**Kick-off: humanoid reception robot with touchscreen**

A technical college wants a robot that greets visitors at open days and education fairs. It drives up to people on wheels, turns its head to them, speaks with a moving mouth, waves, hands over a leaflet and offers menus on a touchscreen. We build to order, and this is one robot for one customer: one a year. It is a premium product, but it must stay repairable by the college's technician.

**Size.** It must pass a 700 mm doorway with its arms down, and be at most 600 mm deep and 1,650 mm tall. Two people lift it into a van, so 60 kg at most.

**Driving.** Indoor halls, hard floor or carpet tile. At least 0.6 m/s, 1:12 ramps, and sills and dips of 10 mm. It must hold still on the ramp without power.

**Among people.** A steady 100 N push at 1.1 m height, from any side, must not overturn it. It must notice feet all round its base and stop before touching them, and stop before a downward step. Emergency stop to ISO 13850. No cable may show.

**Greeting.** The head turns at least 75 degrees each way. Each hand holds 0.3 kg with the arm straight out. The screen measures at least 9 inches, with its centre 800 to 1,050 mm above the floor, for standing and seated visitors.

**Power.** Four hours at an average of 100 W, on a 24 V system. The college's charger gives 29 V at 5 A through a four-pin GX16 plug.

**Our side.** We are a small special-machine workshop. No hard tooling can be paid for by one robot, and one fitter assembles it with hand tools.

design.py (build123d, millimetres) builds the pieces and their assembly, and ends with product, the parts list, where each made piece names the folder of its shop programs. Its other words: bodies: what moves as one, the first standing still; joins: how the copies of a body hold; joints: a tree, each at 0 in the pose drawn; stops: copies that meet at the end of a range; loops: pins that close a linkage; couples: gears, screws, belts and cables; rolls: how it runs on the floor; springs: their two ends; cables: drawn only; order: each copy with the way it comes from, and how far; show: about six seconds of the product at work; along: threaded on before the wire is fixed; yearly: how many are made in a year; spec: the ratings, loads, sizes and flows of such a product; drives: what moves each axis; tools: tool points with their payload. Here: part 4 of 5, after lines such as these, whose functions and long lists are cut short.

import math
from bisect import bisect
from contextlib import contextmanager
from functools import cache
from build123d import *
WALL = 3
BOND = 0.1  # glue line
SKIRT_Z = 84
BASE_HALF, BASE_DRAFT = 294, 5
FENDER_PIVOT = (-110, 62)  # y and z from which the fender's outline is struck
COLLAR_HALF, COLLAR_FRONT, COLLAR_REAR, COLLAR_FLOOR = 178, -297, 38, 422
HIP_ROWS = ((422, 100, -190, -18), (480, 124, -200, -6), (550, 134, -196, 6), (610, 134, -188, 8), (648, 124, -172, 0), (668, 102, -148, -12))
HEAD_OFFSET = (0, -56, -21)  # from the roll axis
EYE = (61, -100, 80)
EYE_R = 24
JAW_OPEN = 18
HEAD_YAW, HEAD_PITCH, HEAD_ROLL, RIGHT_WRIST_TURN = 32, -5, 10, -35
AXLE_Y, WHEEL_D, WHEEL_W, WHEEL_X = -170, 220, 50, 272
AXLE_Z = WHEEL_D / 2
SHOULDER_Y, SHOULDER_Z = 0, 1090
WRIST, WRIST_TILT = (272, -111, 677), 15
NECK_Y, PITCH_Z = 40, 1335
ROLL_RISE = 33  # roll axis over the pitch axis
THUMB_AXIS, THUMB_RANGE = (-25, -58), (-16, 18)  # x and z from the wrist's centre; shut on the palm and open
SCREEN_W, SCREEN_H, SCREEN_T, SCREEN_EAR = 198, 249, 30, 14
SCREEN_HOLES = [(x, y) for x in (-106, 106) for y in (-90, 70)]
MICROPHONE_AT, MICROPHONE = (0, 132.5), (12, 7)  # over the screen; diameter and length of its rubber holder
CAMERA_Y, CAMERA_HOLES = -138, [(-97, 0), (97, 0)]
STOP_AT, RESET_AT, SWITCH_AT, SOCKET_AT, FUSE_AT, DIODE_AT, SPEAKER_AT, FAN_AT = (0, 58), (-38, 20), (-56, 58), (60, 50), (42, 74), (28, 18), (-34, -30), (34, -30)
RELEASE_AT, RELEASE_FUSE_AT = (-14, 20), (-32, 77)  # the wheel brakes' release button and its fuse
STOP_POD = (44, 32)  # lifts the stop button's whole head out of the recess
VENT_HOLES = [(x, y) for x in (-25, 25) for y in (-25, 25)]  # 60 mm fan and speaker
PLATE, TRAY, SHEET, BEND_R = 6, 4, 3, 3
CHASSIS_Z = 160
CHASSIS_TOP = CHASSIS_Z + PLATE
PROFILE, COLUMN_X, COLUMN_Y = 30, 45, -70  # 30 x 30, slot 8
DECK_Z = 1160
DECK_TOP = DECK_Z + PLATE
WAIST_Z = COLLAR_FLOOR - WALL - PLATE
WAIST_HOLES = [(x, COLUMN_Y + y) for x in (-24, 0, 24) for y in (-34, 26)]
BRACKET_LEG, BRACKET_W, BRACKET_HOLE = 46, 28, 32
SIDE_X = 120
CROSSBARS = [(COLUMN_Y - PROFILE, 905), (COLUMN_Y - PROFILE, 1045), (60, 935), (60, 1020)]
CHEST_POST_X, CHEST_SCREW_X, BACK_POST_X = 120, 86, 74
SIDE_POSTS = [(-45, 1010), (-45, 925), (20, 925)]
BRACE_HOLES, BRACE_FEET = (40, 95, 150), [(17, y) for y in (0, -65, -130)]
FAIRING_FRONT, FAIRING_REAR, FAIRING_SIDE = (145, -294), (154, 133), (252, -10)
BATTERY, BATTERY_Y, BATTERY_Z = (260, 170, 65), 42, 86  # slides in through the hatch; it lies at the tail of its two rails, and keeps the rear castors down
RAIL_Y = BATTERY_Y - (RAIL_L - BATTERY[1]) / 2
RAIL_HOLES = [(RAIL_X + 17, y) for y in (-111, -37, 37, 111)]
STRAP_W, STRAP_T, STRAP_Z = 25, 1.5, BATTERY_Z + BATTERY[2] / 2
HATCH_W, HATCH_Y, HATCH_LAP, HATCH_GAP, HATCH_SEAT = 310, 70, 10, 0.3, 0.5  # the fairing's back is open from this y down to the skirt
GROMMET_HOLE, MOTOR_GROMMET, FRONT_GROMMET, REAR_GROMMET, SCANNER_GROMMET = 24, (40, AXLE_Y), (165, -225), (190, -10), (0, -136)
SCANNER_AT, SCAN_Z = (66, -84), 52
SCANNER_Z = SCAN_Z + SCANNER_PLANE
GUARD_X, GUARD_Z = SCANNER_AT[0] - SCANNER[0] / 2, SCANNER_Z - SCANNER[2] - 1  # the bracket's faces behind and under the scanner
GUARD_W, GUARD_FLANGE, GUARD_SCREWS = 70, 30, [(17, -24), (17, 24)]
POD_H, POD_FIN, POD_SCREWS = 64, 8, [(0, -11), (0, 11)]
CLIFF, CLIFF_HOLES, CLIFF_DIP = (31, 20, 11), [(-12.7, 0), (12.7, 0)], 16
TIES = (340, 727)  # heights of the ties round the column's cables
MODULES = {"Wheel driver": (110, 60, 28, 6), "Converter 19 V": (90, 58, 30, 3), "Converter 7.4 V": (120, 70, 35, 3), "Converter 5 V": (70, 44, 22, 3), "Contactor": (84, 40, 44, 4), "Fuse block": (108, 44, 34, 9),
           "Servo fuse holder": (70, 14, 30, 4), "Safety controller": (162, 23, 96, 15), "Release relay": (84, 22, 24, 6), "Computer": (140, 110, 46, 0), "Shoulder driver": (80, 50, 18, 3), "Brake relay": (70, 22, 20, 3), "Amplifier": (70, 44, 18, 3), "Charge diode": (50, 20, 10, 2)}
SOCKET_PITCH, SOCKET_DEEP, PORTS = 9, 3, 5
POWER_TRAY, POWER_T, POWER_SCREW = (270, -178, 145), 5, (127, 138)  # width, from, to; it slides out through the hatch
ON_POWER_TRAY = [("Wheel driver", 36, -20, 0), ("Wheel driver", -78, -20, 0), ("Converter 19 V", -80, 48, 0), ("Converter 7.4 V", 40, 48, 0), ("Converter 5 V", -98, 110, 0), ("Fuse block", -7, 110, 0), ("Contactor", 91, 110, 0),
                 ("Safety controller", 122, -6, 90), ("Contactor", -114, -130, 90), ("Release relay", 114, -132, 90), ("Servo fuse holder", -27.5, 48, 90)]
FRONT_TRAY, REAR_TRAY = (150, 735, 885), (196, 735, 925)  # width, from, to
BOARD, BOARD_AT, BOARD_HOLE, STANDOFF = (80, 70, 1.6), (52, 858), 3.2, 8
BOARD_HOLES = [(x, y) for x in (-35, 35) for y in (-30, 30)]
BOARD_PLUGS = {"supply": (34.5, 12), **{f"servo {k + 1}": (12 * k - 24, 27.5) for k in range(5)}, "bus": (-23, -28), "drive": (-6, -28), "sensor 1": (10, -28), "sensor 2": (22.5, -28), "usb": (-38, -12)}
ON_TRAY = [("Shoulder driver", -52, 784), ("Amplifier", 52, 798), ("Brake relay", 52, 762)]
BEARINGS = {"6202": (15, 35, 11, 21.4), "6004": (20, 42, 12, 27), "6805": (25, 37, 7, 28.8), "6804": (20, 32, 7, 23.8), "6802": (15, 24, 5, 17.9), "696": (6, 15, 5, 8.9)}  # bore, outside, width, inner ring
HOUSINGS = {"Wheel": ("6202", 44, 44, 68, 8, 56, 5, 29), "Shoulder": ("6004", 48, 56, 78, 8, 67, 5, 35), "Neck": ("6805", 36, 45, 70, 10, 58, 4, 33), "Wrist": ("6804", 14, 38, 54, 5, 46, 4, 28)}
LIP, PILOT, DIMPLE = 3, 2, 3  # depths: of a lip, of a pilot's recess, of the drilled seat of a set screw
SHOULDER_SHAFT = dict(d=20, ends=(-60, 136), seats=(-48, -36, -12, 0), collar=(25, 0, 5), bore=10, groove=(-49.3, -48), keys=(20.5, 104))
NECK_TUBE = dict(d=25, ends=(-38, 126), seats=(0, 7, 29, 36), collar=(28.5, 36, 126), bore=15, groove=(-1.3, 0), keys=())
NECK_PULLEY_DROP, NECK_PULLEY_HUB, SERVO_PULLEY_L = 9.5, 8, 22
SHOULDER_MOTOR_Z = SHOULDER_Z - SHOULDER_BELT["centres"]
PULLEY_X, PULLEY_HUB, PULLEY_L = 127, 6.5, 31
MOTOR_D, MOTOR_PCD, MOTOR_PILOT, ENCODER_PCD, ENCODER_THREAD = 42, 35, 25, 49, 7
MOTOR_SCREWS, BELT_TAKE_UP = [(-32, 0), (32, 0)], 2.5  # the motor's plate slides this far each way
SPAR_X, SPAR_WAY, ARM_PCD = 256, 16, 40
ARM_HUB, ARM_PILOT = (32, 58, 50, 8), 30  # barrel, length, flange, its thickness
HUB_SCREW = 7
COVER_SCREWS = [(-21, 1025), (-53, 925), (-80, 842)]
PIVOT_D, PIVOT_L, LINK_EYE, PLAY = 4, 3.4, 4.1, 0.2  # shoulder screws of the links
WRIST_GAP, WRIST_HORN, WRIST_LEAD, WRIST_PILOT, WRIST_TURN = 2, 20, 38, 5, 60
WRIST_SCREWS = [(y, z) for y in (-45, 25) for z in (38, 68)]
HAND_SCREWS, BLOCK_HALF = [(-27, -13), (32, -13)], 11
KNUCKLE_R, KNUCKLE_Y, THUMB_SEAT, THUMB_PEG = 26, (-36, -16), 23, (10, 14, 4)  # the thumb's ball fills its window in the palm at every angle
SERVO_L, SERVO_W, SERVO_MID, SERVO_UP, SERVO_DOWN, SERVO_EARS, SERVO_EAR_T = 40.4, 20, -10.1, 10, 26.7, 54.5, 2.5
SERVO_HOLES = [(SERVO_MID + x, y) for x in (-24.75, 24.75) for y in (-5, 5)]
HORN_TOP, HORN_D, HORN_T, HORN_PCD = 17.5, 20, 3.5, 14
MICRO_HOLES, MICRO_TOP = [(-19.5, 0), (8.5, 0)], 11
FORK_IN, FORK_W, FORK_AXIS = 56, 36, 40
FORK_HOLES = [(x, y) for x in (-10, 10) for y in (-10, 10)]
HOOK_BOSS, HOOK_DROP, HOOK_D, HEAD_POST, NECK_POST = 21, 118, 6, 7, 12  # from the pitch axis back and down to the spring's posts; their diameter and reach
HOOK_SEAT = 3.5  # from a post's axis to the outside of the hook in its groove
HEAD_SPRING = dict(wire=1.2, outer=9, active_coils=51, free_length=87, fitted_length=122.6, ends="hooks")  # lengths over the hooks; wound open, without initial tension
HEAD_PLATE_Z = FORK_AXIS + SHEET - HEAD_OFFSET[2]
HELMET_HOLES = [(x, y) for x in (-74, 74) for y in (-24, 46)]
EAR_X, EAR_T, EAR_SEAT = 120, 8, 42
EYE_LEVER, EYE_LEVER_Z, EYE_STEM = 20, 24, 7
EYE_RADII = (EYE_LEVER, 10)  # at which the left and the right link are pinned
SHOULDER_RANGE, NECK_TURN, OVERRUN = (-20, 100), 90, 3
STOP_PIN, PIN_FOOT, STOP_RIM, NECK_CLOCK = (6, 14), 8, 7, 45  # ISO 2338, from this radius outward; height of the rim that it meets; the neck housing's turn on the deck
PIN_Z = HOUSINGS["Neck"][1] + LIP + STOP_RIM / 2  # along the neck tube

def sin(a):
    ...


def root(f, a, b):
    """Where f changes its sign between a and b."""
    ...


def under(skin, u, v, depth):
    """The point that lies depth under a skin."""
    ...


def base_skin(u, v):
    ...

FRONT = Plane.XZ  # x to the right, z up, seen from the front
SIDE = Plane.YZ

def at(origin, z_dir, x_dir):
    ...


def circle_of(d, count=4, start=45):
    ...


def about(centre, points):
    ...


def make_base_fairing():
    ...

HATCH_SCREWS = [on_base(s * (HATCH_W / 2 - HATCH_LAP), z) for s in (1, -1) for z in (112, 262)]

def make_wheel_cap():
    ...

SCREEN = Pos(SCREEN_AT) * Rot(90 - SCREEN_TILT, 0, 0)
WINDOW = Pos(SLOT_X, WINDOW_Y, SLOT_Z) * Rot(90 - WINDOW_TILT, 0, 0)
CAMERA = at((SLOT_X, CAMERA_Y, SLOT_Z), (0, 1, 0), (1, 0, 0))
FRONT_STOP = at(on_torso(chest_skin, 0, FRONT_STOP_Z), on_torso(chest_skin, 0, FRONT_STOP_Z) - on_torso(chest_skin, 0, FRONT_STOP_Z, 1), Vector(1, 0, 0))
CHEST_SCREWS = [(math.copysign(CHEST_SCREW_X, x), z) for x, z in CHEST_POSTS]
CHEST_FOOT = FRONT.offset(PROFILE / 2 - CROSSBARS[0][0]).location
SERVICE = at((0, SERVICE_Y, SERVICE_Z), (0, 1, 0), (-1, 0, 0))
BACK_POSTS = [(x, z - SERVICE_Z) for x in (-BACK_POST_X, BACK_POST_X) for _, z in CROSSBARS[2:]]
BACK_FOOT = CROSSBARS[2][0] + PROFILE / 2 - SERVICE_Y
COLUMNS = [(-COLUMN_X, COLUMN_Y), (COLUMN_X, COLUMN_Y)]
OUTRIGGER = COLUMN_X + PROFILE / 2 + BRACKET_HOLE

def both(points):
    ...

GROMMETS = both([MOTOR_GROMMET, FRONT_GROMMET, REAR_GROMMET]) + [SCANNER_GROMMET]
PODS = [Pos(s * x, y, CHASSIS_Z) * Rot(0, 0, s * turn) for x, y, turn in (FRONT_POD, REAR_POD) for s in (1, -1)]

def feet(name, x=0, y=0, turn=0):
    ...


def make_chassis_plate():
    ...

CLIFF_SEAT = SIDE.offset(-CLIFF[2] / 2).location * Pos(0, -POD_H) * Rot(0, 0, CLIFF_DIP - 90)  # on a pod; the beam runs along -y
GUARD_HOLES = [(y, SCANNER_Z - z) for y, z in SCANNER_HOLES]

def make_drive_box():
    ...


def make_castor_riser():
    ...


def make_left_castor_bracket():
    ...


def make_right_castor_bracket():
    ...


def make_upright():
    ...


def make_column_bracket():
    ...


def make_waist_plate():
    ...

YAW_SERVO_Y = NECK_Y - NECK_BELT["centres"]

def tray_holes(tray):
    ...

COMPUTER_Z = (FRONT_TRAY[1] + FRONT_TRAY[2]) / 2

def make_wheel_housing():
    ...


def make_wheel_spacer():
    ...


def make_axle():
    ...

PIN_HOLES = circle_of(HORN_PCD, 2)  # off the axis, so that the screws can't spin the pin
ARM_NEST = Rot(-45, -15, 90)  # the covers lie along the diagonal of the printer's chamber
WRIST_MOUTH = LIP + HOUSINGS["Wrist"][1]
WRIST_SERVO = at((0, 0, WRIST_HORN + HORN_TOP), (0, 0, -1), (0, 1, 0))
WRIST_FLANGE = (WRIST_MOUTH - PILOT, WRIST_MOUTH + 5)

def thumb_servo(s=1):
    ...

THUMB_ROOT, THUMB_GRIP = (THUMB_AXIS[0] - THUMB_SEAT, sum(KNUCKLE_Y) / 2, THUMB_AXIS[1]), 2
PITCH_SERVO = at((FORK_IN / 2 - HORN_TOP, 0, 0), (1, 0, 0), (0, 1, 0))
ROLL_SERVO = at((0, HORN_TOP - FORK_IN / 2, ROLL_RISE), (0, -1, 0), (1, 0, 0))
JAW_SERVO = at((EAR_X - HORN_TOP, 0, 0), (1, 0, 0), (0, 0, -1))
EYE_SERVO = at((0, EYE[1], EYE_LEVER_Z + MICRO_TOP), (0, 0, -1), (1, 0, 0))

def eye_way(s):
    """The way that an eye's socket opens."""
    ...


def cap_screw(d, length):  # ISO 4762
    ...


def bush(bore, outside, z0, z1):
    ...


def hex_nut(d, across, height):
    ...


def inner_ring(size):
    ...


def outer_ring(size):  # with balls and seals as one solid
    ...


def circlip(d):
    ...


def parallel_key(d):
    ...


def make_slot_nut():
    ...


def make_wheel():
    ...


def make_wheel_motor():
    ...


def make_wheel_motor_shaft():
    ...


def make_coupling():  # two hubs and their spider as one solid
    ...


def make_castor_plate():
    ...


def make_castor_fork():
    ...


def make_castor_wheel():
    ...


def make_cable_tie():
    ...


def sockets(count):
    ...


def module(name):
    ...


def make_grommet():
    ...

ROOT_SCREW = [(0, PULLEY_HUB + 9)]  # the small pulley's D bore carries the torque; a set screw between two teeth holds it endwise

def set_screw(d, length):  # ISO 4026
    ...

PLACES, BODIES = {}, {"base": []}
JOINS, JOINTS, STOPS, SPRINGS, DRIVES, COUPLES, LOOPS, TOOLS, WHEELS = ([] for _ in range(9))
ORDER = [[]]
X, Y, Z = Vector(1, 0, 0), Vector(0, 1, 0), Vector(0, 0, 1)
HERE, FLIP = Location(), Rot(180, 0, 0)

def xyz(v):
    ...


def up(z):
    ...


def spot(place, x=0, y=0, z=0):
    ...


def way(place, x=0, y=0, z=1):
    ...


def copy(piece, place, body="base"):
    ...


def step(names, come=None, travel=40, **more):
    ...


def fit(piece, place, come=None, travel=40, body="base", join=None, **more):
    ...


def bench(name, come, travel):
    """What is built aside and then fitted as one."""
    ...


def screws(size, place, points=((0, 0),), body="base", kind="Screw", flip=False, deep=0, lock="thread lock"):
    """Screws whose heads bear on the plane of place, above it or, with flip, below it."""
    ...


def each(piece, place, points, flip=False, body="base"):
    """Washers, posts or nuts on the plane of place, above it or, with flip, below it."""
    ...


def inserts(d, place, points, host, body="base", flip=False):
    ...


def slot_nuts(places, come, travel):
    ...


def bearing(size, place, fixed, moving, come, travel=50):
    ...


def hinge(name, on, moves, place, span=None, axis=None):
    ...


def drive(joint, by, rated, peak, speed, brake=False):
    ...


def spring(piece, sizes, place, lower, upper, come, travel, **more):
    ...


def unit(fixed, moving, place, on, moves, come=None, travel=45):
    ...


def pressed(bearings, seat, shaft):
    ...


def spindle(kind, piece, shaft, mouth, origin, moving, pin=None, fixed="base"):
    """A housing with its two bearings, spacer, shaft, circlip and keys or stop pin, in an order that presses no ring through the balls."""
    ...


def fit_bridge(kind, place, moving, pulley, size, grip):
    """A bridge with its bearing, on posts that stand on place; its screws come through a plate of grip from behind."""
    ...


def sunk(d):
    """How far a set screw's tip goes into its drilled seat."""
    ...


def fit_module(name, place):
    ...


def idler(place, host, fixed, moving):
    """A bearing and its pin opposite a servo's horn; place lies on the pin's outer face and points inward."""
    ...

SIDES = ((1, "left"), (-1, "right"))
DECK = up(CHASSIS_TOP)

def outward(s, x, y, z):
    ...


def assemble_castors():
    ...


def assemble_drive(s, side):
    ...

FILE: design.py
def assemble_sensors():
    for k, place in enumerate(PODS, 1):
        seat = place * CLIFF_SEAT
        with bench(f"sensor pod {k}", -Z, 90):
            pod = fit("Sensor pod", place)
            inserts(4, place, POD_SCREWS, pod)
            inserts(3, seat, CLIFF_HOLES, pod)
            fit("Floor sensor", seat, way(seat), 15)
            screws("M3x16", seat * up(CLIFF[2]), CLIFF_HOLES)
        screws("M4x12", place * up(PLATE), POD_SCREWS)
    for s, side in SIDES:
        place = Pos(0, SCANNER_AT[1]) * Rot(0, 0, 90 - 90 * s)
        with bench(f"{side} scanner", -Z, 110):
            fit("Scanner bracket", place)
            fit("Laser scanner", place * Pos(SCANNER_AT[0], 0, SCANNER_Z) * FLIP, X * s, 70)
            screws("M4x8", place * SIDE.offset(GUARD_X - SHEET).location, GUARD_HOLES, flip=True)
        screws("M6x10", place * up(CHASSIS_Z - SHEET), GUARD_SCREWS, flip=True)


def assemble_base():
    chassis = fit("Chassis plate", up(CHASSIS_Z))
    for point in GROMMETS:
        fit("Grommet", Pos(*point, CHASSIS_Z), Z, 20, join=(chassis, "snap"))
    for s, side in SIDES:
        assemble_drive(s, side)
        rail = Pos(0, RAIL_Y) * Rot(0, 0, 90 - 90 * s)
        fit("Battery rail", rail, -Z, 30)
        screws("M5x8", rail * up(CHASSIS_Z - SHEET), RAIL_HOLES, flip=True)
    assemble_castors()
    for s, side in SIDES:
        x, half = s * COLUMN_X, PROFILE / 2
        bracket, flank = at((x + s * half, COLUMN_Y, WAIST_Z), -Z, X * s), outward(s, COLUMN_X + half, COLUMN_Y, CHASSIS_TOP)
        with bench(f"{side} upright", Z, 30):
            fit("Upright", Pos(x, COLUMN_Y, CHASSIS_TOP))
            slot_nuts([flank * Pos(z, 0) for z in (*BRACE_HOLES, WAIST_Z - BRACKET_HOLE - CHASSIS_TOP)] + [at((x, COLUMN_Y + half, z), Y, Z) for _, z in tray_holes(REAR_TRAY)[::2]]
                      + [at((x, COLUMN_Y - half, z), -Y, Z) for _, z in tray_holes(FRONT_TRAY)[::2] + CROSSBARS[:2]], Z, 1000)
        screws("M8x20", up(CHASSIS_Z), [(x, COLUMN_Y)], flip=True)
        fit(f"{side.title()} mast brace", Pos(flank.position), (X * s + Z).normalized(), 20)
        screws("M6x10", flank * up(SHEET), [(z, 0) for z in BRACE_HOLES])
        screws("M6x10", Pos(flank.position) * up(SHEET), [(s * dx, dy) for dx, dy in BRACE_FEET])
        fit("Column bracket", bracket, way(bracket, 1, 0, 1), 20)
        screws("M6x10", bracket * at((SHEET, 0, BRACKET_HOLE), X, Z))
    assemble_sensors()
    fit("Cable tie", Pos(COLUMN_X, COLUMN_Y, TIES[0]), join=("Upright-1", "tie"), in_place="tied")
    fit("Waist plate", up(WAIST_Z), Z, 780)
    screws("M6x10", up(WAIST_Z - SHEET), both([(OUTRIGGER, COLUMN_Y)]), flip=True)
    with bench("fairing", Z, 1100):
        fairing = fit("Base fairing", HERE)
        inserts(5, DECK, both([FAIRING_FRONT]), fit("Front fairing block", HERE, Vector(0, 3, -1).normalized(), 60, join=(fairing, "glue")), flip=True)
        for s, _ in SIDES:
            foot = at((s * FAIRING_SIDE[0], FAIRING_SIDE[1], CHASSIS_TOP), Z, X * s)
            inserts(5, foot, [(0, 0)], fit("Side fairing block", foot, -Z, 130, join=(fairing, "glue")), flip=True)
            fit("Arch trim", at((s * (BASE_HALF - 1 - (AXLE_Z - FENDER_PIVOT[1]) * sin(BASE_DRAFT)), AXLE_Y, AXLE_Z), Z, X * s), X * s, 20, join=(fairing, "glue"))
        frame = fit("Hatch frame", HERE, Vector(0, -1, -1).normalized(), 60, join=(fairing, "glue"))
        for place in HATCH_SCREWS:
            inserts(4, place * up(HATCH_SEAT), [(0, 0)], frame)
        inserts(5, DECK, both([FAIRING_REAR]), frame, flip=True)
        for piece in ("Front skirt trim", "Left skirt trim", "Right skirt trim"):
            fit(piece, HERE, -Z, 20, join=(fairing, "glue"))
    screws("M5x12", up(CHASSIS_Z), both([FAIRING_FRONT, FAIRING_REAR, FAIRING_SIDE]), flip=True)
    fit("Waist collar", HERE, Z, 900)
    hip = fit("Hip cover", HERE, Z, 780)
    screws("M5x12", up(COLLAR_FLOOR + WALL), WAIST_HOLES, lock="nylon patch")  # an adhesive lock would crack the ABS
    fit("Waist sleeve", Pos(0, COLUMN_Y - 6, HIP_ROWS[-1][0]), Z, 520, join=(hip, "glue"))
    fit("Cable tie", Pos(COLUMN_X, COLUMN_Y, TIES[1]), join=("Upright-1", "tie"), in_place="tied")


def close_base():
    """What goes in, and comes out again, through the hatch."""
    with bench("power tray", Y, 400):
        fit("Power tray", DECK)
        for name, x, y, turn in ON_POWER_TRAY:
            fit_module(name, DECK * Pos(x, y, POWER_T) * Rot(0, 0, turn))
    screws("M5x12", DECK * up(POWER_T), both([POWER_SCREW]))
    battery = fit("Battery", Pos(0, BATTERY_Y, BATTERY_Z), Y, 340)
    strap = fit("Battery strap", Pos(0, BATTERY_Y, STRAP_Z), join=(battery, "tie"), in_place="tied")
    JOINS.extend([strap, f"Battery rail-{k}", "tie"] for k in (1, 2))
    with bench("hatch", Vector(0, 2, 1).normalized(), 40):
        fit("Rear skirt trim", HERE, -Z, 20, join=(fit("Hatch", HERE), "glue"))
    for place in HATCH_SCREWS:
        screws("M4x10", place * up(WALL))


BOARD_TRAY = at((0, COLUMN_Y + PROFILE / 2, 0), Y, -X)
COMPUTER_TRAY = FRONT.offset(PROFILE / 2 - COLUMN_Y).location
NECK = Pos(0, NECK_Y, DECK_TOP)
YAW_SERVO = at((0, YAW_SERVO_Y, DECK_Z), -Z, Y)

def assemble_torso():
    fit("Computer tray", COMPUTER_TRAY, -Y)
    screws("M6x12", COMPUTER_TRAY * up(TRAY), tray_holes(FRONT_TRAY))
    fit_module("Computer", COMPUTER_TRAY * Pos(0, COMPUTER_Z, TRAY))
    fit("Board tray", BOARD_TRAY, Y)
    face = BOARD_TRAY * up(TRAY)
    screws("M6x12", face, tray_holes(REAR_TRAY))
    for x, z in both([BOARD_AT]):
        step([copy("Standoff", face * Pos(*p)) for p in about((x, z), BOARD_HOLES)], Y, 10)
        fit("Controller board", face * Pos(x, z, STANDOFF), Y)
        screws("M3x6", face * Pos(x, z, STANDOFF + BOARD[2]), BOARD_HOLES)
    for name, x, z in ON_TRAY:
        fit_module(name, face * Pos(x, z))
    for y, z in CROSSBARS[:2]:
        fit("Front crossbar", at((-SIDE_X, y, z), X, -Z), -Y)
        each("Large washer M6", CHEST_FOOT, both([(COLUMN_X, z)]))
        screws("M6x40", CHEST_FOOT * up(3), both([(COLUMN_X, z)]))
    for s, side in SIDES:
        arm, rotor = f"{side} arm", f"{side} shoulder motor"
        origin, face = outward(s, SIDE_X + PILOT, SHOULDER_Y, SHOULDER_Z), outward(s, SIDE_X, SHOULDER_Y, SHOULDER_MOTOR_Z) * Rot(0, 0, 180)
        mouth, pulley, pinion = origin * FLIP, outward(s, PULLEY_X, SHOULDER_Y, SHOULDER_Z), face * up(PULLEY_X - SIDE_X)
        with bench(f"{side} shoulder", X * s, 130):
            fit("Side plate", SIDE.offset(SIDE_X if s > 0 else -SIDE_X - PLATE).location)
            with bench(f"{side} shoulder spindle", -X * s, 140):
                spindle("Shoulder", "Shoulder shaft", SHOULDER_SHAFT, mouth, origin, arm)
                end = mouth * up(HOUSINGS["Shoulder"][1] + LIP)
                JOINS.append([unit("Encoder", "Encoder ring", end, "base", arm)[1], f"Shoulder shaft-{len(PLACES['Shoulder shaft'])}", "glue"])
                screws("M3x8", end * up(3), circle_of(ENCODER_PCD, 2, 0))
            screws("M5x12", origin * up(PLATE - PILOT), circle_of(HOUSINGS["Shoulder"][5]))
            with bench(rotor, X * s, 125):
                fit("Motor plate", face * up(PLATE))
                motor = unit("Shoulder motor", "Shoulder motor shaft", face * up(PLATE), "base", rotor, -X * s)
                screws("M4x10", face * up(PLATE + SHEET), circle_of(MOTOR_PCD))
                small = fit("Motor pulley", pinion, X * s, 30, rotor)
                screws("M4x6", pinion * SIDE.offset(9).location, ROOT_SCREW, rotor, "Set screw")
            screws("M5x8", face * up(PLATE + SHEET), MOTOR_SCREWS)
            large = fit("Shoulder pulley", pulley, X * s, 130, arm)
            screws("M4x6", pulley * FRONT.offset(SHOULDER_SHAFT["d"] / 2 + 6).location, [(0, PULLEY_HUB / 2)], arm, "Set screw")
            belt = fit("Shoulder belt", pulley * up(PULLEY_HUB + 1.5), in_place="wound")  # an endless belt, hooked over the small pulley and slid onto the large one
            fit_bridge("Shoulder", face * up(PLATE + SHEET), rotor, small, "M4x30", SHEET)  # shuts the belt in; the motor's plate then tensions it
        screws("M8x20", SIDE.offset(s * (SIDE_X + PLATE)).location, CROSSBARS[:2], flip=s < 0)
        hinge(f"{side} shoulder", "base", arm, origin, SHOULDER_RANGE, -X)
        hinge(rotor, "base", rotor, face, axis=-X)
        COUPLES.append({"follows": rotor, "drive": f"{side} shoulder", "between": [small, large], "belt": belt})
        drive(f"{side} shoulder", motor, 8.5, 12, 60)
    for k, (y, z) in enumerate(CROSSBARS[2:]):
        with bench(f"rear crossbar {k + 1}", Y, 50):
            fit("Rear crossbar", at((-SIDE_X, y, z), X, -Z))
            slot_nuts([at((s * BACK_POST_X, y + PROFILE / 2, z), Y, X) for s, _ in SIDES], X, 220)
        for s, _ in SIDES:
            screws("M8x20", SIDE.offset(s * (SIDE_X + PLATE)).location, [(y, z)], flip=s < 0)
    with bench("neck deck", Z, 60):
        fit("Neck deck", up(DECK_Z))
        with bench("neck spindle", Z, 50):
            neck_seat = spindle("Neck", "Neck tube", NECK_TUBE, NECK * Rot(0, 0, NECK_CLOCK), NECK * Rot(0, 0, HEAD_YAW), "neck", at((0, -PIN_FOOT, PIN_Z), -Y, Z))
        flange = NECK * up(HOUSINGS["Neck"][4])
        each("Washer M4", flange, circle_of(HOUSINGS["Neck"][5], 4, 0))
        screws("M4x16", flange * up(0.8), circle_of(HOUSINGS["Neck"][5], 4, 0))  # from above, where they are tightened once the belt is taut
        servo = unit("Neck servo", "Neck servo horn", YAW_SERVO, "base", "yaw servo")
        screws("M3x8", YAW_SERVO * up(SERVO_EAR_T), SERVO_HOLES)
        small = fit("Servo pulley", YAW_SERVO * up(HORN_TOP), -Z, 20, "yaw servo")
        screws("M3x25", YAW_SERVO * up(HORN_TOP + SERVO_PULLEY_L), circle_of(HORN_PCD), "yaw servo")
        hub = at((0, NECK_Y, DECK_Z - NECK_PULLEY_DROP), -Z, Y)
        large = fit("Neck pulley", hub * Rot(0, 0, 90 - HEAD_YAW), -Z, 40, "neck")
        for turn in (90, 270):
            screws("M4x8", hub * Rot(0, 0, turn - HEAD_YAW) * SIDE.offset(NECK_TUBE["d"] / 2 + 8 - sunk(4)).location, [(0, NECK_PULLEY_HUB / 2)], "neck", "Set screw")
        belt = fit("Neck belt", hub * up(NECK_PULLEY_HUB + 1.5), in_place="wound")  # an endless belt, which goes on with the second pulley
        fit_bridge("Neck", YAW_SERVO, "yaw servo", small, "M4x40", PLATE)
    screws("M8x20", up(DECK_TOP), COLUMNS)
    hinge("head yaw", "base", "neck", NECK, (-NECK_TURN - HEAD_YAW, NECK_TURN - HEAD_YAW))
    hinge("yaw servo", "base", "yaw servo", YAW_SERVO * up(SERVO_UP), axis=Z)
    COUPLES.append({"follows": "yaw servo", "drive": "head yaw", "between": [small, large], "belt": belt})
    drive("head yaw", servo, 1.9, 5.7, 90)
    for s, side in SIDES:
        with bench(f"{side} side panel", X * s, 130):
            panel = fit(f"{side.title()} side panel", HERE)
            inserts(5, SIDE.offset(s * (SIDE_X + PLATE)).location, SIDE_POSTS, fit(f"{side.title()} panel bracket", HERE, -X * s, join=(panel, "glue")), flip=s > 0)
            fit(f"{side.title()} shoulder gaiter", HERE, X * s, join=(panel, "glue"))
            fit(f"{side.title()} side band", HERE, X * s, join=(panel, "glue"))
        screws("M5x12", SIDE.offset(s * SIDE_X).location, SIDE_POSTS, flip=s > 0)
    with bench("chest", Vector(0, -3, 1).normalized(), 260):
        chest = fit("Chest panel", HERE)
        bezel = fit("Screen bezel", HERE, Y, 120, join=(chest, "glue"))
        inserts(5, CHEST_FOOT, CHEST_SCREWS, bezel, flip=True)
        inserts(4, SCREEN * up(-SCREEN_EAR), SCREEN_HOLES, bezel, flip=True)
        unit("Touchscreen", "Screen glass", SCREEN, "base", "base", -way(SCREEN), 16)
        ORDER[-1][-1] = {"put": ORDER[-1][-1]["put"], "path": [xyz(way(SCREEN) * -16), xyz(way(SCREEN, 0, -1, 0) * 160), xyz(Y * 200)]}
        screws("M4x10", SCREEN * up(-SCREEN_EAR - 2), SCREEN_HOLES, flip=True)
        fit("Emergency stop button", FRONT_STOP, way(FRONT_STOP), 60)  # after the screen, which slides in past its place
        fit("Panel nut M22", FRONT_STOP * up(-WALL - BOND) * FLIP, -way(FRONT_STOP), 50)  # the shell is slightly hollow here
        fit("Microphone", SCREEN * Pos(*MICROPHONE_AT, -WALL) * FLIP, -way(SCREEN), 35, join=(bezel, "glue"))
        holder = fit("Camera holder", HERE, Y, 120, join=(chest, "glue"))
        inserts(3, CAMERA, CAMERA_HOLES, holder)
        fit("Sensor window", WINDOW * up(-SHEET - BOND), Y, 60, join=(holder, "glue"))
        fit("Depth camera", CAMERA, Y)
        screws("M3x8", CAMERA * up(2), CAMERA_HOLES)
        fit("Chest trim", HERE, -Y, 240, join=(chest, "glue"))
        fit("Top trim", HERE, Z, 70, join=(chest, "glue"))
        fit("Neck filler", HERE, -Z, 30, join=(chest, "glue"))
    each("Large washer M5", CHEST_FOOT * up(-PROFILE), CHEST_SCREWS, True)
    screws("M5x40", CHEST_FOOT * up(-PROFILE - 2), CHEST_SCREWS, flip=True)
    fit("Spring post 12", YAWED * at((0, NECK_TUBE["collar"][0] / 2, -HOOK_DROP), Y, Z), way(YAWED, 0, 1, 0), 10, "neck")
    lower, upper = spot(YAWED, 0, NECK_TUBE["collar"][0] / 2 + NECK_POST, -HOOK_DROP), spot(PITCHED, 0, HOOK_BOSS + HEAD_POST)
    spring("Head spring", HEAD_SPRING, at(lower, upper - lower, way(YAWED, 1, 0, 0)) * up(-HOOK_SEAT), "neck", "gimbal", Z, 20)
    fit("Neck bellows", NECK, Z, 150, join=(neck_seat, "press"))  # its cuff is reached from the open back


def close_back():
    """The back goes on when the leads of arms and head are plugged in."""
    with bench("back", Y, 200):
        back = fit("Back shell", HERE)
        fit("Service panel", HERE, -Y, 160, join=(back, "glue"))
        for piece, point, d in (("Emergency stop button", (*STOP_AT, STOP_POD[1]), 22), ("Reset button", RESET_AT, 12), ("Key switch", SWITCH_AT, 22), ("Charge socket", SOCKET_AT, 16), ("Charge fuse holder", FUSE_AT, 12),
                                ("Brake release button", RELEASE_AT, 12), ("Release fuse holder", RELEASE_FUSE_AT, 12)):
            fit(piece, SERVICE * Pos(*point), Y, 60)
            fit(f"Panel nut M{d}", SERVICE * Pos(*point) * up(-WALL) * FLIP, -Y, 50)
        fit("Charge diode", SERVICE * Pos(*DIODE_AT, -WALL) * FLIP, -Y)
        for piece, point in (("Speaker", SPEAKER_AT), ("Fan", FAN_AT)):
            fit(piece, SERVICE * Pos(*point, -WALL), -Y)
        fit("Fan guard", SERVICE * Pos(*FAN_AT, -WALL - 15), -Y)
        for size, points, grip in (("M4x16", about(SPEAKER_AT, VENT_HOLES), 6), ("M4x25", about(FAN_AT, VENT_HOLES), 16.5), ("M4x12", feet("Charge diode", *DIODE_AT), 2)):
            screws(size, SERVICE, points)
            each("Lock nut M4", SERVICE * up(-WALL - grip), points, True)
        for s, side in SIDES:
            fit(f"{side.title()} back trim", HERE, X * s, 20, join=(back, "glue"))
    screws("M6x10", SERVICE * up(BACK_FOOT + WALL), BACK_POSTS)


def wrist_place(s):
    return Pos(s * WRIST[0], *WRIST[1:]) * Rot(-WRIST_TILT, 0, 0)


def wrist_turn(s):
    return RIGHT_WRIST_TURN if s < 0 else 0


def cover_place(s):
    """Takes a cover from the printer's diagonal to the arm."""
    back = Plane(ARM_NEST.inverse())
    other = lambda v: Vector(s * v.X, v.Y, v.Z)
    return at(other(back.origin), other(back.z_dir), other(back.x_dir) * s)


def assemble_hand(s, side):
    name, hand, thumb = side.title(), f"{side} hand", f"{side} thumb"
    palm = wrist_place(s) * Rot(0, 0, wrist_turn(s))
    inward, level = way(palm, -s, 0, 0), lambda x: palm * SIDE.offset(s * x).location
    seat = palm * thumb_servo(s)
    horn, peg = seat * Rot(0, 0, -90 * s), palm * at((s * THUMB_ROOT[0], *THUMB_ROOT[1:]), -X * s, Z)
    with bench(f"{side} hand frame", -way(palm), 20):
        fit(f"{name} hand frame", palm, body=hand)
        servo = copy("Servo", seat, hand), copy("Servo horn", horn, thumb)
        step(servo, way(seat), 30)
        screws("2.9x9.5", seat * up(SERVO_EAR_T), SERVO_HOLES, hand, "Tapping screw")
        inserts(3, peg * up(-THUMB_PEG[2] - PLAY), [(0, 0)], fit("Thumb knuckle", horn * up(HORN_TOP), way(seat), 20, thumb), thumb)
        screws("M3x16", horn * up(HORN_TOP + 13), circle_of(HORN_PCD), thumb)
    screws("M3x25", palm * up(-WRIST_GAP - 0.2), circle_of(HORN_PCD), hand, flip=True)
    with bench(f"{side} hand back", -inward, 70):
        shell = fit(f"{name} hand back", palm, body=hand)
        inserts(3, level(BLOCK_HALF), HAND_SCREWS, shell, hand, s > 0)
        fit(f"{name} hand trim", palm, inward, 60, hand, (shell, "glue"))
    shell = fit(f"{name} palm", palm, inward, 70, hand)
    screws("M3x30", level(-BLOCK_HALF - WALL), HAND_SCREWS, hand, flip=s > 0)
    fit(f"{name} thumb", palm, inward, 20, thumb)
    screws("M3x12", peg * up(THUMB_GRIP), body=thumb)
    hinge(thumb, hand, thumb, seat * up(SERVO_UP), THUMB_RANGE, way(palm, 0, s, 0))
    drive(thumb, servo, 1.1, 3.2, 120)  # the board stops closing it at 1.4 A, its rated torque, where it pinches with 19 N
    TOOLS.append({"on": shell, "at": xyz(spot(palm, -s * 46, -23, -114)), "payload_kg": 0.3})


def assemble_arm(s, side):
    name, arm, hand, wrist = side.title(), f"{side} arm", f"{side} hand", wrist_place(s)
    palm, along = wrist * Rot(0, 0, wrist_turn(s)), way(wrist)
    level = lambda x, on=HERE: on * SIDE.offset(s * x).location
    hub = outward(s, SPAR_X - ARM_HUB[1], SHOULDER_Y, SHOULDER_Z)
    with bench(arm, X * s, 90):
        fit("Arm spar", SIDE.offset(SPAR_X if s > 0 else -SPAR_X - PLATE).location, body=arm)
        fit("Arm hub", hub, -X * s, 20, arm)
        screws("M5x12", hub * up(ARM_HUB[1] + PLATE), circle_of(ARM_PCD), arm)
        with bench(f"{side} wrist", X * s, 40):
            spigot = fit("Wrist spigot", palm, body=hand)
            bearings = [bearing("6804", wrist * up(WRIST_MOUTH - k * BEARINGS["6804"][2]), arm, hand, -along, 20) for k in (1, 2)]
            pressed(bearings, fit("Wrist housing", wrist * up(WRIST_MOUTH) * FLIP, -along, 25, arm), spigot)
            fit("Wrist block", wrist, along, 20, arm)
            screws("M4x12", wrist * up(WRIST_FLANGE[1]), circle_of(HOUSINGS["Wrist"][5]), arm)
            servo = copy("Servo", wrist * WRIST_SERVO, arm), copy("Servo horn", palm * WRIST_SERVO, hand)
            step(servo, along, 55)
            screws("2.9x9.5", wrist * WRIST_SERVO, SERVO_HOLES, arm, "Tapping screw", True)
            assemble_hand(s, side)
        screws("M4x25", level(WRIST[0] - SPAR_X - PLATE, wrist), WRIST_SCREWS, arm, flip=s < 0)
        with bench(f"{side} outer cover", X * s, 90):
            cover = fit(f"{name} outer arm cover", cover_place(s), body=arm)
            inserts(4, level(SPAR_X + PLATE), COVER_SCREWS, cover, arm, s > 0)
            fit(f"{name} arm trim", HERE, -X * s, 70, arm, (cover, "glue"))
        fit(f"{name} inner arm cover", cover_place(s), -X * s, 100, arm)
        screws("M4x16", level(SPAR_X - WALL), COVER_SCREWS, arm, flip=s > 0)
    for turn in (0, 180):
        screws("M5x8", hub * Rot(0, 0, turn) * FRONT.offset(SHOULDER_SHAFT["d"] / 2 + 8 - sunk(5)).location, [(0, HUB_SCREW)], arm, "Set screw")
    hinge(f"{side} wrist", arm, hand, wrist * up(10), (-WRIST_TURN - wrist_turn(s), WRIST_TURN - wrist_turn(s)))
    drive(f"{side} wrist", servo, 1.1, 3.2, 120)


YAWED = Pos(0, NECK_Y, PITCH_Z) * Rot(0, 0, HEAD_YAW)
PITCHED = YAWED * Rot(HEAD_PITCH, 0, 0)
ROLLED = PITCHED * up(ROLL_RISE) * Rot(0, HEAD_ROLL, 0)
HEAD = ROLLED * Pos(HEAD_OFFSET)
JAW = HEAD * Rot(JAW_OPEN, 0, 0)


def assemble_head():
    fit("Neck fork", YAWED, Z, 30, "neck")
    screws("M4x10", YAWED * up(-FORK_AXIS), FORK_HOLES, "neck")
    pitch, roll = PITCHED * PITCH_SERVO, PITCHED * ROLL_SERVO
    pitch_horn, roll_horn = YAWED * PITCH_SERVO, ROLLED * up(-ROLL_RISE) * ROLL_SERVO
    with bench("cross block", Z, 60):
        cross, hook = fit("Cross block", PITCHED, body="gimbal"), PITCHED * at((0, HOOK_BOSS, 0), Y, Z)
        inserts(4, hook, [(0, 0)], cross, "gimbal")
        for joint, case, horn, body in (("head pitch", pitch, pitch_horn, "neck"), ("head roll", roll, roll_horn, "head")):
            servo = copy("Neck servo", case, "gimbal"), copy("Neck servo horn", horn, body)
            step(servo, way(case))
            screws("2.9x9.5", case * up(SERVO_EAR_T), SERVO_HOLES, "gimbal", "Tapping screw")
            idler(horn * up(HORN_TOP - FORK_IN), cross, "gimbal", body)
            drive(joint, servo, 2, 6, 60)
    screws("M3x6", pitch_horn * up(HORN_TOP + SHEET), circle_of(HORN_PCD), "neck")
    screws("M3x6", pitch_horn * up(HORN_TOP - FORK_IN - SHEET), PIN_HOLES, "neck", flip=True)
    fit("Spring post 7", hook, way(hook), 10, "gimbal")
    with bench("head plate", way(HEAD), 60):
        fit("Head plate", HEAD * up(HEAD_PLATE_Z), body="head")
        fork = ROLLED * at((0, 0, 0), -Z, Y)
        fit("Neck fork", fork, -way(HEAD), 20, "head")
        screws("M4x8", fork * up(-FORK_AXIS), FORK_HOLES, "head")
    screws("M3x6", roll_horn * up(HORN_TOP + SHEET), circle_of(HORN_PCD), "head")
    screws("M3x6", roll_horn * up(HORN_TOP - FORK_IN - SHEET), PIN_HOLES, "head", flip=True)
    hinge("head pitch", "neck", "gimbal", YAWED * SIDE.location, (-30 - HEAD_PITCH, 20 - HEAD_PITCH))
    hinge("head roll", "gimbal", "head", ROLLED, (-15 - HEAD_ROLL, 15 - HEAD_ROLL), way(PITCHED, 0, 1, 0))
    down, jaw_horn = -way(HEAD), JAW * JAW_SERVO
    with bench("helmet", way(HEAD), 170):
        helmet = fit("Helmet", HEAD, body="head")
        inserts(3, HEAD * up(HEAD_PLATE_Z + TRAY), HELMET_HOLES, helmet, "head", True)
        jaw_servo = copy("Servo", HEAD * JAW_SERVO, "head"), copy("Servo horn", jaw_horn, "jaw")
        step(jaw_servo, way(jaw_horn), 50)
        screws("2.9x9.5", HEAD * JAW_SERVO * up(SERVO_EAR_T), SERVO_HOLES, "head", "Tapping screw")
        idler(jaw_horn * up(HORN_TOP - 2 * EAR_X), helmet, "head", "jaw")
        eye_servo = unit("Eye servo", "Eye servo arm", HEAD * EYE_SERVO, "head", "eye crank", travel=70)
        screws("2.2x6.5", HEAD * EYE_SERVO * up(1.8), MICRO_HOLES, "head", "Tapping screw")
        for (s, side), r in zip(SIDES, EYE_RADII):
            body, centre = f"{side} eye", HEAD * Pos(s * EYE[0], *EYE[1:])
            eye = fit("Eyeball", centre, way(HEAD, *eye_way(s)), 40, body)
            fit("Pupil lens", centre * FRONT.offset(EYE_R - 6).location, way(HEAD, 0, -1, 0), 10, body, (eye, "glue"))
            lever = HEAD * Pos(s * EYE[0], EYE[1], EYE_LEVER_Z)
            inserts(3, lever, [(0, r)], fit("Eye lever", lever, down, 90, body, (eye, "glue")), body, True)
            hinge(body, "head", body, lever * up(20))
        hinge("eyes", "head", "eye crank", HEAD * EYE_SERVO, (-25, 25), way(HEAD))
        for (s, side), r in zip(SIDES, EYE_RADII):
            body, bar = f"{side} eye link", HEAD * at((0, EYE[1] + r, EYE_LEVER_Z - PLAY - SHEET), Z, X * s)
            fit("Eye link", bar, down, 40, body)
            for x, holder in ((0, "eye crank"), (EYE[0], f"{side} eye")):
                screws("", bar * up(-PLAY), [(x, 0)], holder, "Shoulder screw", True)
            hinge(body, "eye crank", body, bar * up(SHEET / 2))
            LOOPS.append({"between": [body, f"{side} eye"], "at": xyz(spot(bar, EYE[0], 0, SHEET / 2)), "axis": xyz(way(HEAD))})
    screws("M3x8", HEAD * up(HEAD_PLATE_Z), HELMET_HOLES, "head", flip=True, deep=140)
    fit("Mouth liner", HEAD, body="head", join=(helmet, "glue"), path=[xyz(down * 10), xyz(way(HEAD, 0, -1, 0) * 150)])
    jaw = fit("Jaw", JAW, way(JAW, 0, -1, 0), 200, "jaw")
    screws("M3x6", jaw_horn * up(HORN_TOP + WALL), circle_of(HORN_PCD), "jaw")
    screws("M3x6", jaw_horn * up(HORN_TOP - 2 * EAR_X - WALL), PIN_HOLES, "jaw", flip=True)
    for s, _ in SIDES:
        ear = HEAD * at((s * (EAR_X + EAR_T), 0, 0), X * s, -Y)
        fit("Ear cap", ear, way(ear), 15, "jaw", (jaw, "snap"))
    hinge("jaw", "head", "jaw", HEAD * SIDE.location, (-JAW_OPEN, 20 - JAW_OPEN))
    drive("jaw", jaw_servo, 1.1, 3.2, 120)
    drive("eyes", eye_servo, 0.06, 0.18, 200)


assemble_base()
assemble_torso()
for sign, hand_side in SIDES:
    assemble_arm(sign, hand_side)
assemble_head()
close_back()
close_base()

# ---------------------------------------------------------------- cables
CABLES = []


def cable(d, *corners, colour="black"):
    """A cable through corners, each a point on the base or (body, point), with bends of up to five diameters' radius."""
    bodies, points = zip(*((c[0], Vector(c[1])) if isinstance(c, tuple) and len(c) == 2 else ("base", Vector(c)) for c in corners))
    legs = [b - a for a, b in zip(points, points[1:])]
    turns = [0, *(math.tan(math.radians(a.get_angle(b)) / 2) for a, b in zip(legs, legs[1:])), 0]
    through = [(bodies[0], points[0], legs[0])]
    for k in range(1, len(points) - 1):
        radius = min(5 * d, *(0.98 * legs[i].length / (turns[i] + turns[i + 1] + 1e-9) for i in (k - 1, k)))
        for leg, side in ((legs[k - 1], -1), (legs[k], 1)):
            point = points[k] + leg.normalized() * side * radius * turns[k]
            if (point - through[-1][1]).length > d / 2 and (point - points[-1]).length > d / 2:
                through.append((bodies[k], point, leg))
    through.append((bodies[-1], points[-1], legs[-1]))
    CABLES.append({"d": d, "finish": f"{colour} rubber", "through": [[body, xyz(point), xyz(leg.normalized())] for body, point, leg in through]})


def plug(name, k, rise, which=0):
    """From a module's socket straight out."""
    place, (_, _, height, count) = PLACES[name][which], MODULES[name]
    return [spot(place, *sockets(count)[k], z) for z in (height - SOCKET_DEEP, height + rise)]


def port(k, rise):
    """From a port of the computer up or, with a negative rise, down."""
    _, width, height, _ = MODULES["Computer"]
    return [spot(PLACES["Computer"][0], sockets(PORTS)[k][0], math.copysign(y, rise), height - 11) for y in (width / 2 - SOCKET_DEEP, width / 2 + abs(rise))]


def header(board, name, y):
    """From a plug of a controller board back to y."""
    start = spot(PLACES["Controller board"][board], *BOARD_PLUGS[name], BOARD[2])
    return [start, Vector(start.X, y, start.Z)]


def panel(point, depth, y, dx=0, dz=0):
    """From a part in the service panel forward to y."""
    start = spot(SERVICE, point[0] - dx, point[1] + dz, -depth)
    return [start, Vector(start.X, y, start.Z)]


def column(x, y, top, foot):
    """Down between the uprights and out at their back."""
    return [(x, y, top), (x, y, foot), (x, COLUMN_Y + 45, foot)]


def motor_lead(s, side, top, dx=0):
    """Down through a grommet, in which it slides as the drive box swings, to a wheel motor."""
    x = s * MOTOR_GROMMET[0] + dx
    return [(x, AXLE_Y, top), (f"{side} drive box", (x, AXLE_Y, AXLE_Z + 39))]


def back(points):
    return points[::-1]


HEAD_BOARD, ARM_BOARD = 0, 1
WHEEL_CONTACTOR = 1  # the other feeds shoulders and servos
BRAKE_OUTPUT = 5  # a wheel driver's last socket
SERVO_LEAD = 3.2  # three cores of 0.5 mm2


def wire_supply():
    plus, minus = ([(x, y, z) for y, z in ((BATTERY_Y + BATTERY[1] / 2, STRAP_Z), (157, STRAP_Z), (157, 184))] for x in (-76, -70))
    cable(4, *plus, (-76, 96, 266), (-40, 10, 322), (25, -25, 322), (25, -69, 322), (25, -69, 946), (25, 30, 946), (62, 30, 1000), *back(panel(SWITCH_AT, 40, 30, 6)), colour="red")
    cable(4, *minus, (-70, 110, 246), *back(plug("Fuse block", 0, 42)))
    cable(4, *panel(SWITCH_AT, 40, 36, -4, -4), (52, 36, 1010), (18, 36, 952), *column(18, -69, 952, 300), (10, 70, 276), *back(plug("Fuse block", 4, 48)), colour="red")
    cable(3, *panel(SOCKET_AT, 20, 60, 0, 3), *back(panel(FUSE_AT, 30, 60, -1.5, -1.5)), colour="red")
    cable(3, *panel(FUSE_AT, 30, 58, 1.5, 1.5), (-32, 58, 1056), (-32, 80, 1046), *back(plug("Charge diode", 1, 13)), colour="red")
    cable(3, *plug("Charge diode", 0, 13), (-6, 80, 1042), (20, 46, 1056), *back(panel(SWITCH_AT, 40, 46, -2, 5)), colour="red")
    start, corner = header(HEAD_BOARD, "sensor 1", -16)
    cable(2.5, *panel(SOCKET_AT, 20, 36, -4.5), (-68, 34, 950), (-72, -8, 880), corner, start, colour="grey")
    screen = spot(SCREEN, -22, -90, -SCREEN_T)
    cable(3.5, screen, (-22, -148, screen.Z), (-22, -148, 748), (-22, -116, 728), *column(-22, -79, 690, 262), *back(plug("Converter 19 V", 1, 56)))
    cable(3, *panel(SOCKET_AT, 20, 34, 0, -3), (-56, 34, 1000), (-25, 34, 946), *column(-25, -69, 946, 300), (-30, 70, 276), *back(plug("Fuse block", 1, 48)))
    cable(4, *panel(STOP_AT, 42 - STOP_POD[1], 30), (0, 30, 1000), (11, 30, 940), *column(11, -69, 940, 306), *back(plug("Safety controller", 8, 36)))
    stop = [spot(FRONT_STOP, -4.5, 0, -depth) for depth in (86, 42)]  # the front button, in series with the back one
    cable(4, *panel(STOP_AT, 42 - STOP_POD[1], 26, -4.5), (-4.5, 26, 955), (-4.5, stop[0].Y, 955), *stop)
    cable(2.5, *panel(RESET_AT, 18, 78), (20, 78, 1050), *back(panel(STOP_AT, 42 - STOP_POD[1], 78, 6)), colour="grey")
    cable(7, *plug("Fuse block", 8, 30), *back(plug("Contactor", 0, 20)), colour="red")
    cable(5.5, *plug("Fuse block", 7, 22), (-30, 72, 222), (-128, 20, 224), (-130, -70, 236), *back(plug("Contactor", 3, 24, WHEEL_CONTACTOR)), colour="red")
    cable(3, *plug("Fuse block", 5, 46), (70, 40, 294), *back(plug("Safety controller", 11, 28)))
    cable(3, *plug("Contactor", 3, 26), (92, 57, 284), *back(plug("Safety controller", 14, 18)))
    cable(3, *plug("Contactor", 0, 112, WHEEL_CONTACTOR), (100, -143.5, 327), *back(plug("Safety controller", 5, 44)))
    cable(4, *plug("Fuse block", 2, 30), *back(plug("Converter 19 V", 2, 34)))
    cable(4, *plug("Fuse block", 3, 22), (-50, 88, 226), *back(plug("Converter 5 V", 2, 34)))
    cable(5.5, *plug("Contactor", 1, 28), *back(plug("Converter 7.4 V", 2, 37)))
    for which, (s, side) in enumerate(SIDES):
        inner, outer = (0, 4)[::s]
        feed = [(-96, -70, 246)] if which else [(-84, -122, 240), (-84, -42, 214), (10, -42, 214), (34, -42, 237)]
        cable(5.5, *plug("Contactor", 1 + which, 28 + 8 * which, WHEEL_CONTACTOR), *feed, *back(plug("Wheel driver", outer, 38, which)))
        cable(7, *plug("Wheel driver", inner, 34, which), *[(-20, -42, 232)] * which, (s * 20, -115, 228), *motor_lead(s, side, 224))
        cable(2.5, *plug("Safety controller", 6 + which, 20 + 6 * which), *back(plug("Wheel driver", 3 - 2 * which, 80, which)), colour="grey")
    cable(3, *plug("Wheel driver", 1, 46), (-20, -8, 244), *back(plug("Wheel driver", 2, 46, 1)), colour="grey")
    cable(3, *port(3, -26), *column(14, -79, 700, 270)[:2], *back(plug("Wheel driver", 2, 72)), colour="grey")
    cable(4, *port(1, -26), *column(-14, -79, 700, 274), *back(plug("Converter 19 V", 0, 66)))
    cable(5.5, *plug("Shoulder driver", 2, 28), (3, -5, 784), *column(3, -60, 784, 290), (60, 60, 270), *back(plug("Contactor", 2, 34)))
    cable(3, *plug("Amplifier", 0, 20), (-3, -14, 792), *column(-3, -60, 792, 284), (-80, 70, 262), *back(plug("Converter 5 V", 1, 48)))
    for k, colour in enumerate(("red", "black")):
        cable(4.5, *plug("Converter 7.4 V", k, 26 + 8 * k), *back(plug("Servo fuse holder", 2 + k, 31 + 8 * k)), colour=colour)
    for board, d, x, z, foot in ((ARM_BOARD, 5.5, 4, 826, 256), (HEAD_BOARD, 8, -4, 822, 252)):
        cable(d, *header(board, "supply", -8), (x, -8, z), *column(x, -70, z, foot), *[(x, 24, foot)] * board, *back(plug("Servo fuse holder", board, 51 + 4 * board)), colour="red")
    cable(2.5, *panel(FAN_AT, WALL + 15, 28), (-18, 28, 952), *column(-18, -69, 952, 292), (-96, 70, 264), *back(plug("Converter 5 V", 0, 48)))

def wire_brakes():
    cable(2.5, *panel(SWITCH_AT, 40, 52, 4, 6), *back(panel(RELEASE_FUSE_AT, 30, 52, 1.5, 1.5)), colour="red")
    cable(2.5, *panel(RELEASE_FUSE_AT, 30, 62, -1.5, -1.5), (26, 62, 1058), (14, 79, 1044), *back(panel(RELEASE_AT, 18, 79, 0, 2)), colour="red")
    cable(2.5, *panel(RELEASE_AT, 18, 79, 0, -2), (14, 79, 1000), (-11, 34, 985), (-11, 34, 940), *column(-11, -69, 940, 330)[:2], (-11, -128, 330), (90, -128, 320), *back(plug("Release relay", 2, 70)), colour="red")
    cable(2.5, *plug("Release relay", 3, 62), (100, -60, 257), (70, 24, 257), *back(plug("Fuse block", 6, 40)))
    for which, (s, side) in enumerate(SIDES):
        cable(2.5, *plug("Release relay", 5 - which, 22 + 6 * which), (100, -46, 206 + 3 * which), *back(plug("Wheel driver", BRAKE_OUTPUT, 12, which)), colour="grey")
        cable(2.5, *plug("Release relay", which, 24 + 6 * which), (72, -142, 219 + 6 * which), (50, -142, 219 + 6 * which), *motor_lead(s, side, 200, 5.5), colour="grey")


def on_skirt(x, front):
    """The inner side of the safety edge on the skirt."""
    u = 17
    for _ in range(6):
        v = root(lambda v: base_skin(u, v)[2] - SKIRT_Z, 17, 1 if front else 33)
        u = root(lambda u: base_skin(u, v)[0] - x, 8, 26)
    return under(base_skin, u, v, WALL) - Z * 4


def wire_base_sensors():
    down = lambda grommet, s, dx, dy, top, foot: [(s * grommet[0] + dx, grommet[1] + dy, z) for z in (top, foot)]
    cliff = lambda k: [spot(PODS[k], 0, -30, -24), *(spot(PLACES["Floor sensor"][k], -CLIFF[0] / 2 - rise, 0, CLIFF[2] / 2) for rise in (22, 0))]
    scanner = lambda s, dy, foot: [*down(SCANNER_GROMMET, s, s * 3, dy, 215, foot), *((s * (SCANNER_AT[0] - 2 * dy), y, z) for y, z in ((SCANNER_GROMMET[1] + 9 + dy, foot + 12), (SCANNER_AT[1], foot), (SCANNER_AT[1], SCANNER_Z)))]
    for which, (s, _) in enumerate(SIDES):
        cable(2.5, *plug("Safety controller", which, 18 + 8 * which), (110, -170, 290), *down(FRONT_GROMMET, s, s * 3, 0, 230, 152), (s * 202, -246, 152), (s * 218, -276, 142), *cliff(which), colour="grey")
        cable(2.5, *plug("Safety controller", 9 + which, 22 + 16 * which), *down(REAR_GROMMET, s, -s * 3, 2, 270, 138), (s * 205, 42, 136), *cliff(2 + which), colour="grey")
        cable(4, *plug("Safety controller", 2 + which, 32 + 6 * which), (90, -139, 303 + 6 * which), (s * 3, -139, 303 + 6 * which), *scanner(s, -3, 141), colour="grey")
        cable(3, *port(4 * (1 - which), -20), (s * 8, -81, 700), (s * 8, -81, 280), *scanner(s, 3, 141), colour="grey")
    cable(3, *port(2, -20), *column(0, -81, 700, 316), *back(plug("Safety controller", 4, 50)), colour="grey")
    edge = on_skirt(208, True)
    cable(3.5, *plug("Safety controller", 12, 20), (156, 30, 280), (160, -140, 270), *down(FRONT_GROMMET, 1, -4, 0, 210, 152), (197, -249, 152), (edge.X, edge.Y + 20, 146), (edge.X, edge.Y + 20, edge.Z), edge, colour="grey")
    edge = on_skirt(270, False)
    cable(3.5, *plug("Safety controller", 13, 16), (170, 40, 270), *down(REAR_GROMMET, 1, 3, 2, 250, 130), (edge.X, -8, 130), (edge.X, 80, 110), (edge.X, edge.Y - 24, edge.Z), edge, colour="grey")
    for s, _ in SIDES:  # the hatch's length of safety edge plugs in between its neighbours
        a, b = (on_skirt(s * (HATCH_W / 2 + dx), False) for dx in (-9, 24))
        cable(3.5, a + Y * WALL, a - Y * 26, b - Y * 16, b, colour="grey")


def wire_signals():
    screen = spot(SCREEN, -18, 60, -SCREEN_T)
    cable(5, *port(0, screen.Z - 868), screen)
    camera = spot(CAMERA, 22, 0, 19)
    cable(3, *port(1, 100), (camera.X, -76, 1010), (camera.X, -76, camera.Z), camera)
    cable(3, *port(2, 120), *(spot(SCREEN, *MICROPHONE_AT, -depth) for depth in (55, WALL + MICROPHONE[1])), colour="grey")
    cable(3, *port(4, 66), (72, -110, 931), (72, -22, 931), (90, -22, 890), *back(header(ARM_BOARD, "usb", -22)), colour="grey")
    cable(2.5, *port(3, 67), (4, -90, 932), (4, -30, 932), (-10, 4, 900), (-52, 4, 830), *back(plug("Amplifier", 1, 36)))
    cable(2.5, *plug("Amplifier", 2, 42), (-61, 10, 830), (38, 28, 930), *back(panel(SPEAKER_AT, WALL + 25, 28, 4)))
    cable(2.5, *header(ARM_BOARD, "bus", -16), (40, -14, 814), (-10, -14, 812), *back(header(HEAD_BOARD, "bus", -16)), colour="grey")
    cable(3, *header(ARM_BOARD, "drive", -21), *back(plug("Shoulder driver", 0, 13)), colour="grey")
    cable(5, *plug("Shoulder driver", 1, 40), *back(plug("Brake relay", 0, 38)))


def wire_arm(s, side):
    which, arm, hand = (1 - s) // 2, f"{side} arm", f"{side} hand"
    wrist = wrist_place(s)
    palm = wrist * Rot(0, 0, wrist_turn(s))
    cable(3, *plug("Brake relay", 1 + which, 48), (s * 18, 16, 900), (s * 18, SHOULDER_Y, 922), (s * 32, SHOULDER_Y, 944), (s * 32, SHOULDER_Y, SHOULDER_MOTOR_Z - MOTOR_D / 2))
    start, corner = header(ARM_BOARD, f"sensor {1 + which}", -18)
    cable(2.5, start, corner, (corner.X, -18, 895), (s * 65, -30, 960), (s * 65, -30, 1025), (s * 65, -42, SHOULDER_Z), (s * 65, SHOULDER_Y - 21, SHOULDER_Z), colour="grey")
    on = lambda body, place, *points: [(body, spot(place, s * x, y, z)) for x, y, z in points]
    x, z = THUMB_AXIS
    ends = [on(arm, wrist, (26, 5, 110), (26, 5, 59), (SERVO_W / 2, 5, 59)),
            # The thumb's lead hangs in a loop, and swings along its slot as the wrist turns.
            on(arm, wrist, (-2, 34, 130), (26, 30, 84), (0, 44, 50)) + on(hand, palm, (0, WRIST_LEAD, 16), (0, WRIST_LEAD, -26), (0, 23, z - 26), (x, 23, z - 26), (x, 23, z - 10))]
    for k, (y, end) in enumerate(zip((-1.8, 1.8), ends)):
        start, corner = header(ARM_BOARD, f"servo {1 + k + 2 * which}", -22)
        cable(SERVO_LEAD, start, corner, (corner.X, -26, 912), (s * 40, y - 28, 970), (s * 40, y - 28, 1025), (s * 40, y, 1055), (s * 40, y, SHOULDER_Z), (s * 70, y, SHOULDER_Z), (arm, (s * (SPAR_X - 20), y, SHOULDER_Z)),
              *((arm, (s * (SPAR_X + 12), y + dy, z)) for dy, z in ((0, SHOULDER_Z), (-2, 1030), (-34, 925), (-60, 842))), *end)


def wire_head():
    start, corner = header(HEAD_BOARD, "servo 1", -22)
    lead = spot(YAW_SERVO, 4, -SERVO_W / 2, 5 - SERVO_DOWN)
    cable(SERVO_LEAD, start, corner, (corner.X, -26, 912), (-32, -40, 975), (-32, -42, 1085), (-68, -40, 1140), (-68, lead.Y, lead.Z), lead)
    on = lambda body, place, *points: [(body, spot(place, *p)) for p in points]
    # The leads cross the pitch and the roll joint on their axes, so that no move of the head stretches them; the pitch servo's own lies in a loop.
    over_pitch = lambda x, y: on("neck", YAWED, (14, y, -27), (x, y, -27), (x, 0, -20))
    over_roll = lambda x, y: on("gimbal", PITCHED, (x, 0, 13), (x, y, 13), (0, y, 13)) + on("head", ROLLED, (0, y, 26), (x, y - 6, 26))
    ends = [on("neck", YAWED, (-12, 46, -27)) + on("gimbal", PITCHED, (-12, 46, 0), (-12, SERVO_MID + SERVO_L / 2, 0)),
            over_pitch(38, 22) + on("gimbal", PITCHED, (38, 0, 12), (38, 12, ROLL_RISE), (SERVO_MID + SERVO_L / 2, 12, ROLL_RISE)),
            over_pitch(42, 25.5) + over_roll(42, 39) + on("head", HEAD, (54, 0, 15), (EAR_X - HORN_TOP - SERVO_DOWN, 0, 15)),
            over_pitch(46, 29) + over_roll(46, 43) + on("head", HEAD, (46, -30, 47), (-6, -65, 47), (-6, EYE[1] + 6.1, 47))]
    for k, ((x, y), end, d) in enumerate(zip(circle_of(5, 4, 135), ends, (SERVO_LEAD, SERVO_LEAD, SERVO_LEAD, 2.5))):
        start, corner = header(HEAD_BOARD, f"servo {k + 2}", -22)
        cable(d, start, corner, (corner.X, -26, 912), (-4 * k - 6, -28, 970), (-4 * k - 6, -28, 1040), (x, NECK_Y + y, 1095), (x, NECK_Y + y, DECK_TOP), *on("neck", YAWED, (x, y, -70), (x, y, -27)), *end)


wire_supply()
wire_brakes()
wire_base_sensors()
wire_signals()
for sign, hand_side in SIDES:
    wire_arm(sign, hand_side)
wire_head()


def copies(piece, shape):
    return [place * shape for place in PLACES[piece]]


if __name__ == "__main__":
    assembly = Compound(children=[
        *copies("Chassis plate", make_chassis_plate()),  # Chassis plate
        *copies("Grommet", make_grommet()),  # Grommet
        *copies("Drive box", make_drive_box()),  # Drive box
        *copies("Wheel housing", make_wheel_housing()),  # Wheel housing
        *copies("Bearing 6202 outer ring", outer_ring("6202")),  # Bearing 6202 outer ring
        *copies("Bearing 6202 inner ring", inner_ring("6202")),  # Bearing 6202 inner ring
        *copies("Wheel spacer", make_wheel_spacer()),  # Wheel spacer
        *copies("Axle", make_axle()),  # Axle
        *copies("Circlip 15", circlip(15)),  # Circlip 15
        *copies("Key 5 mm", parallel_key(15)),  # Key 5 mm
        *copies("Screw M5x12, thread lock", cap_screw(5, 12)),  # Screw M5x12, thread lock
        *copies("Wheel motor", make_wheel_motor()),  # Wheel motor
        *copies("Wheel motor shaft", make_wheel_motor_shaft()),  # Wheel motor shaft
        *copies("Coupling", make_coupling()),  # Coupling
        *copies("Screw M6x12, thread lock", cap_screw(6, 12)),  # Screw M6x12, thread lock
        *copies("Set screw M5x8, thread lock", set_screw(5, 8)),  # Set screw M5x8, thread lock
        *copies("Screw M6x10, thread lock", cap_screw(6, 10)),  # Screw M6x10, thread lock
        *copies("Wheel", make_wheel()),  # Wheel
        *copies("Axle washer", bush(6.4, 24, 0, 2)),  # Axle washer
        *copies("Wheel cap", make_wheel_cap()),  # Wheel cap
        *copies("Castor riser", make_castor_riser()),  # Castor riser
        *copies("Left castor bracket", make_left_castor_bracket()),  # Left castor bracket
        *copies("Right castor bracket", make_right_castor_bracket()),  # Right castor bracket
        *copies("Castor plate", make_castor_plate()),  # Castor plate
        *copies("Castor fork", make_castor_fork()),  # Castor fork
        *copies("Castor wheel", make_castor_wheel()),  # Castor wheel
        *copies("Screw M8x20, thread lock", cap_screw(8, 20)),  # Screw M8x20, thread lock
        *copies("Nut M8", hex_nut(8, 13, 6.8)),  # Nut M8
        *copies("Upright", make_upright()),  # Upright
        *copies("Slot nut", make_slot_nut()),  # Slot nut
        *copies("Column bracket", make_column_bracket()),  # Column bracket
        *copies("Cable tie", make_cable_tie()),  # Cable tie
        *copies("Wheel driver", module("Wheel driver")),  # Wheel driver
        *copies("Screw M4x6, thread lock", cap_screw(4, 6)),  # Screw M4x6, thread lock
        *copies("Converter 19 V", module("Converter 19 V")),  # Converter 19 V
        *copies("Converter 7.4 V", module("Converter 7.4 V")),  # Converter 7.4 V
        *copies("Converter 5 V", module("Converter 5 V")),  # Converter 5 V
        *copies("Contactor", module("Contactor")),  # Contactor
        *copies("Fuse block", module("Fuse block")),  # Fuse block
        *copies("Servo fuse holder", module("Servo fuse holder")),  # Servo fuse holder
        *copies("Waist plate", make_waist_plate()),  # Waist plate
        *copies("Base fairing", make_base_fairing()),  # Base fairing
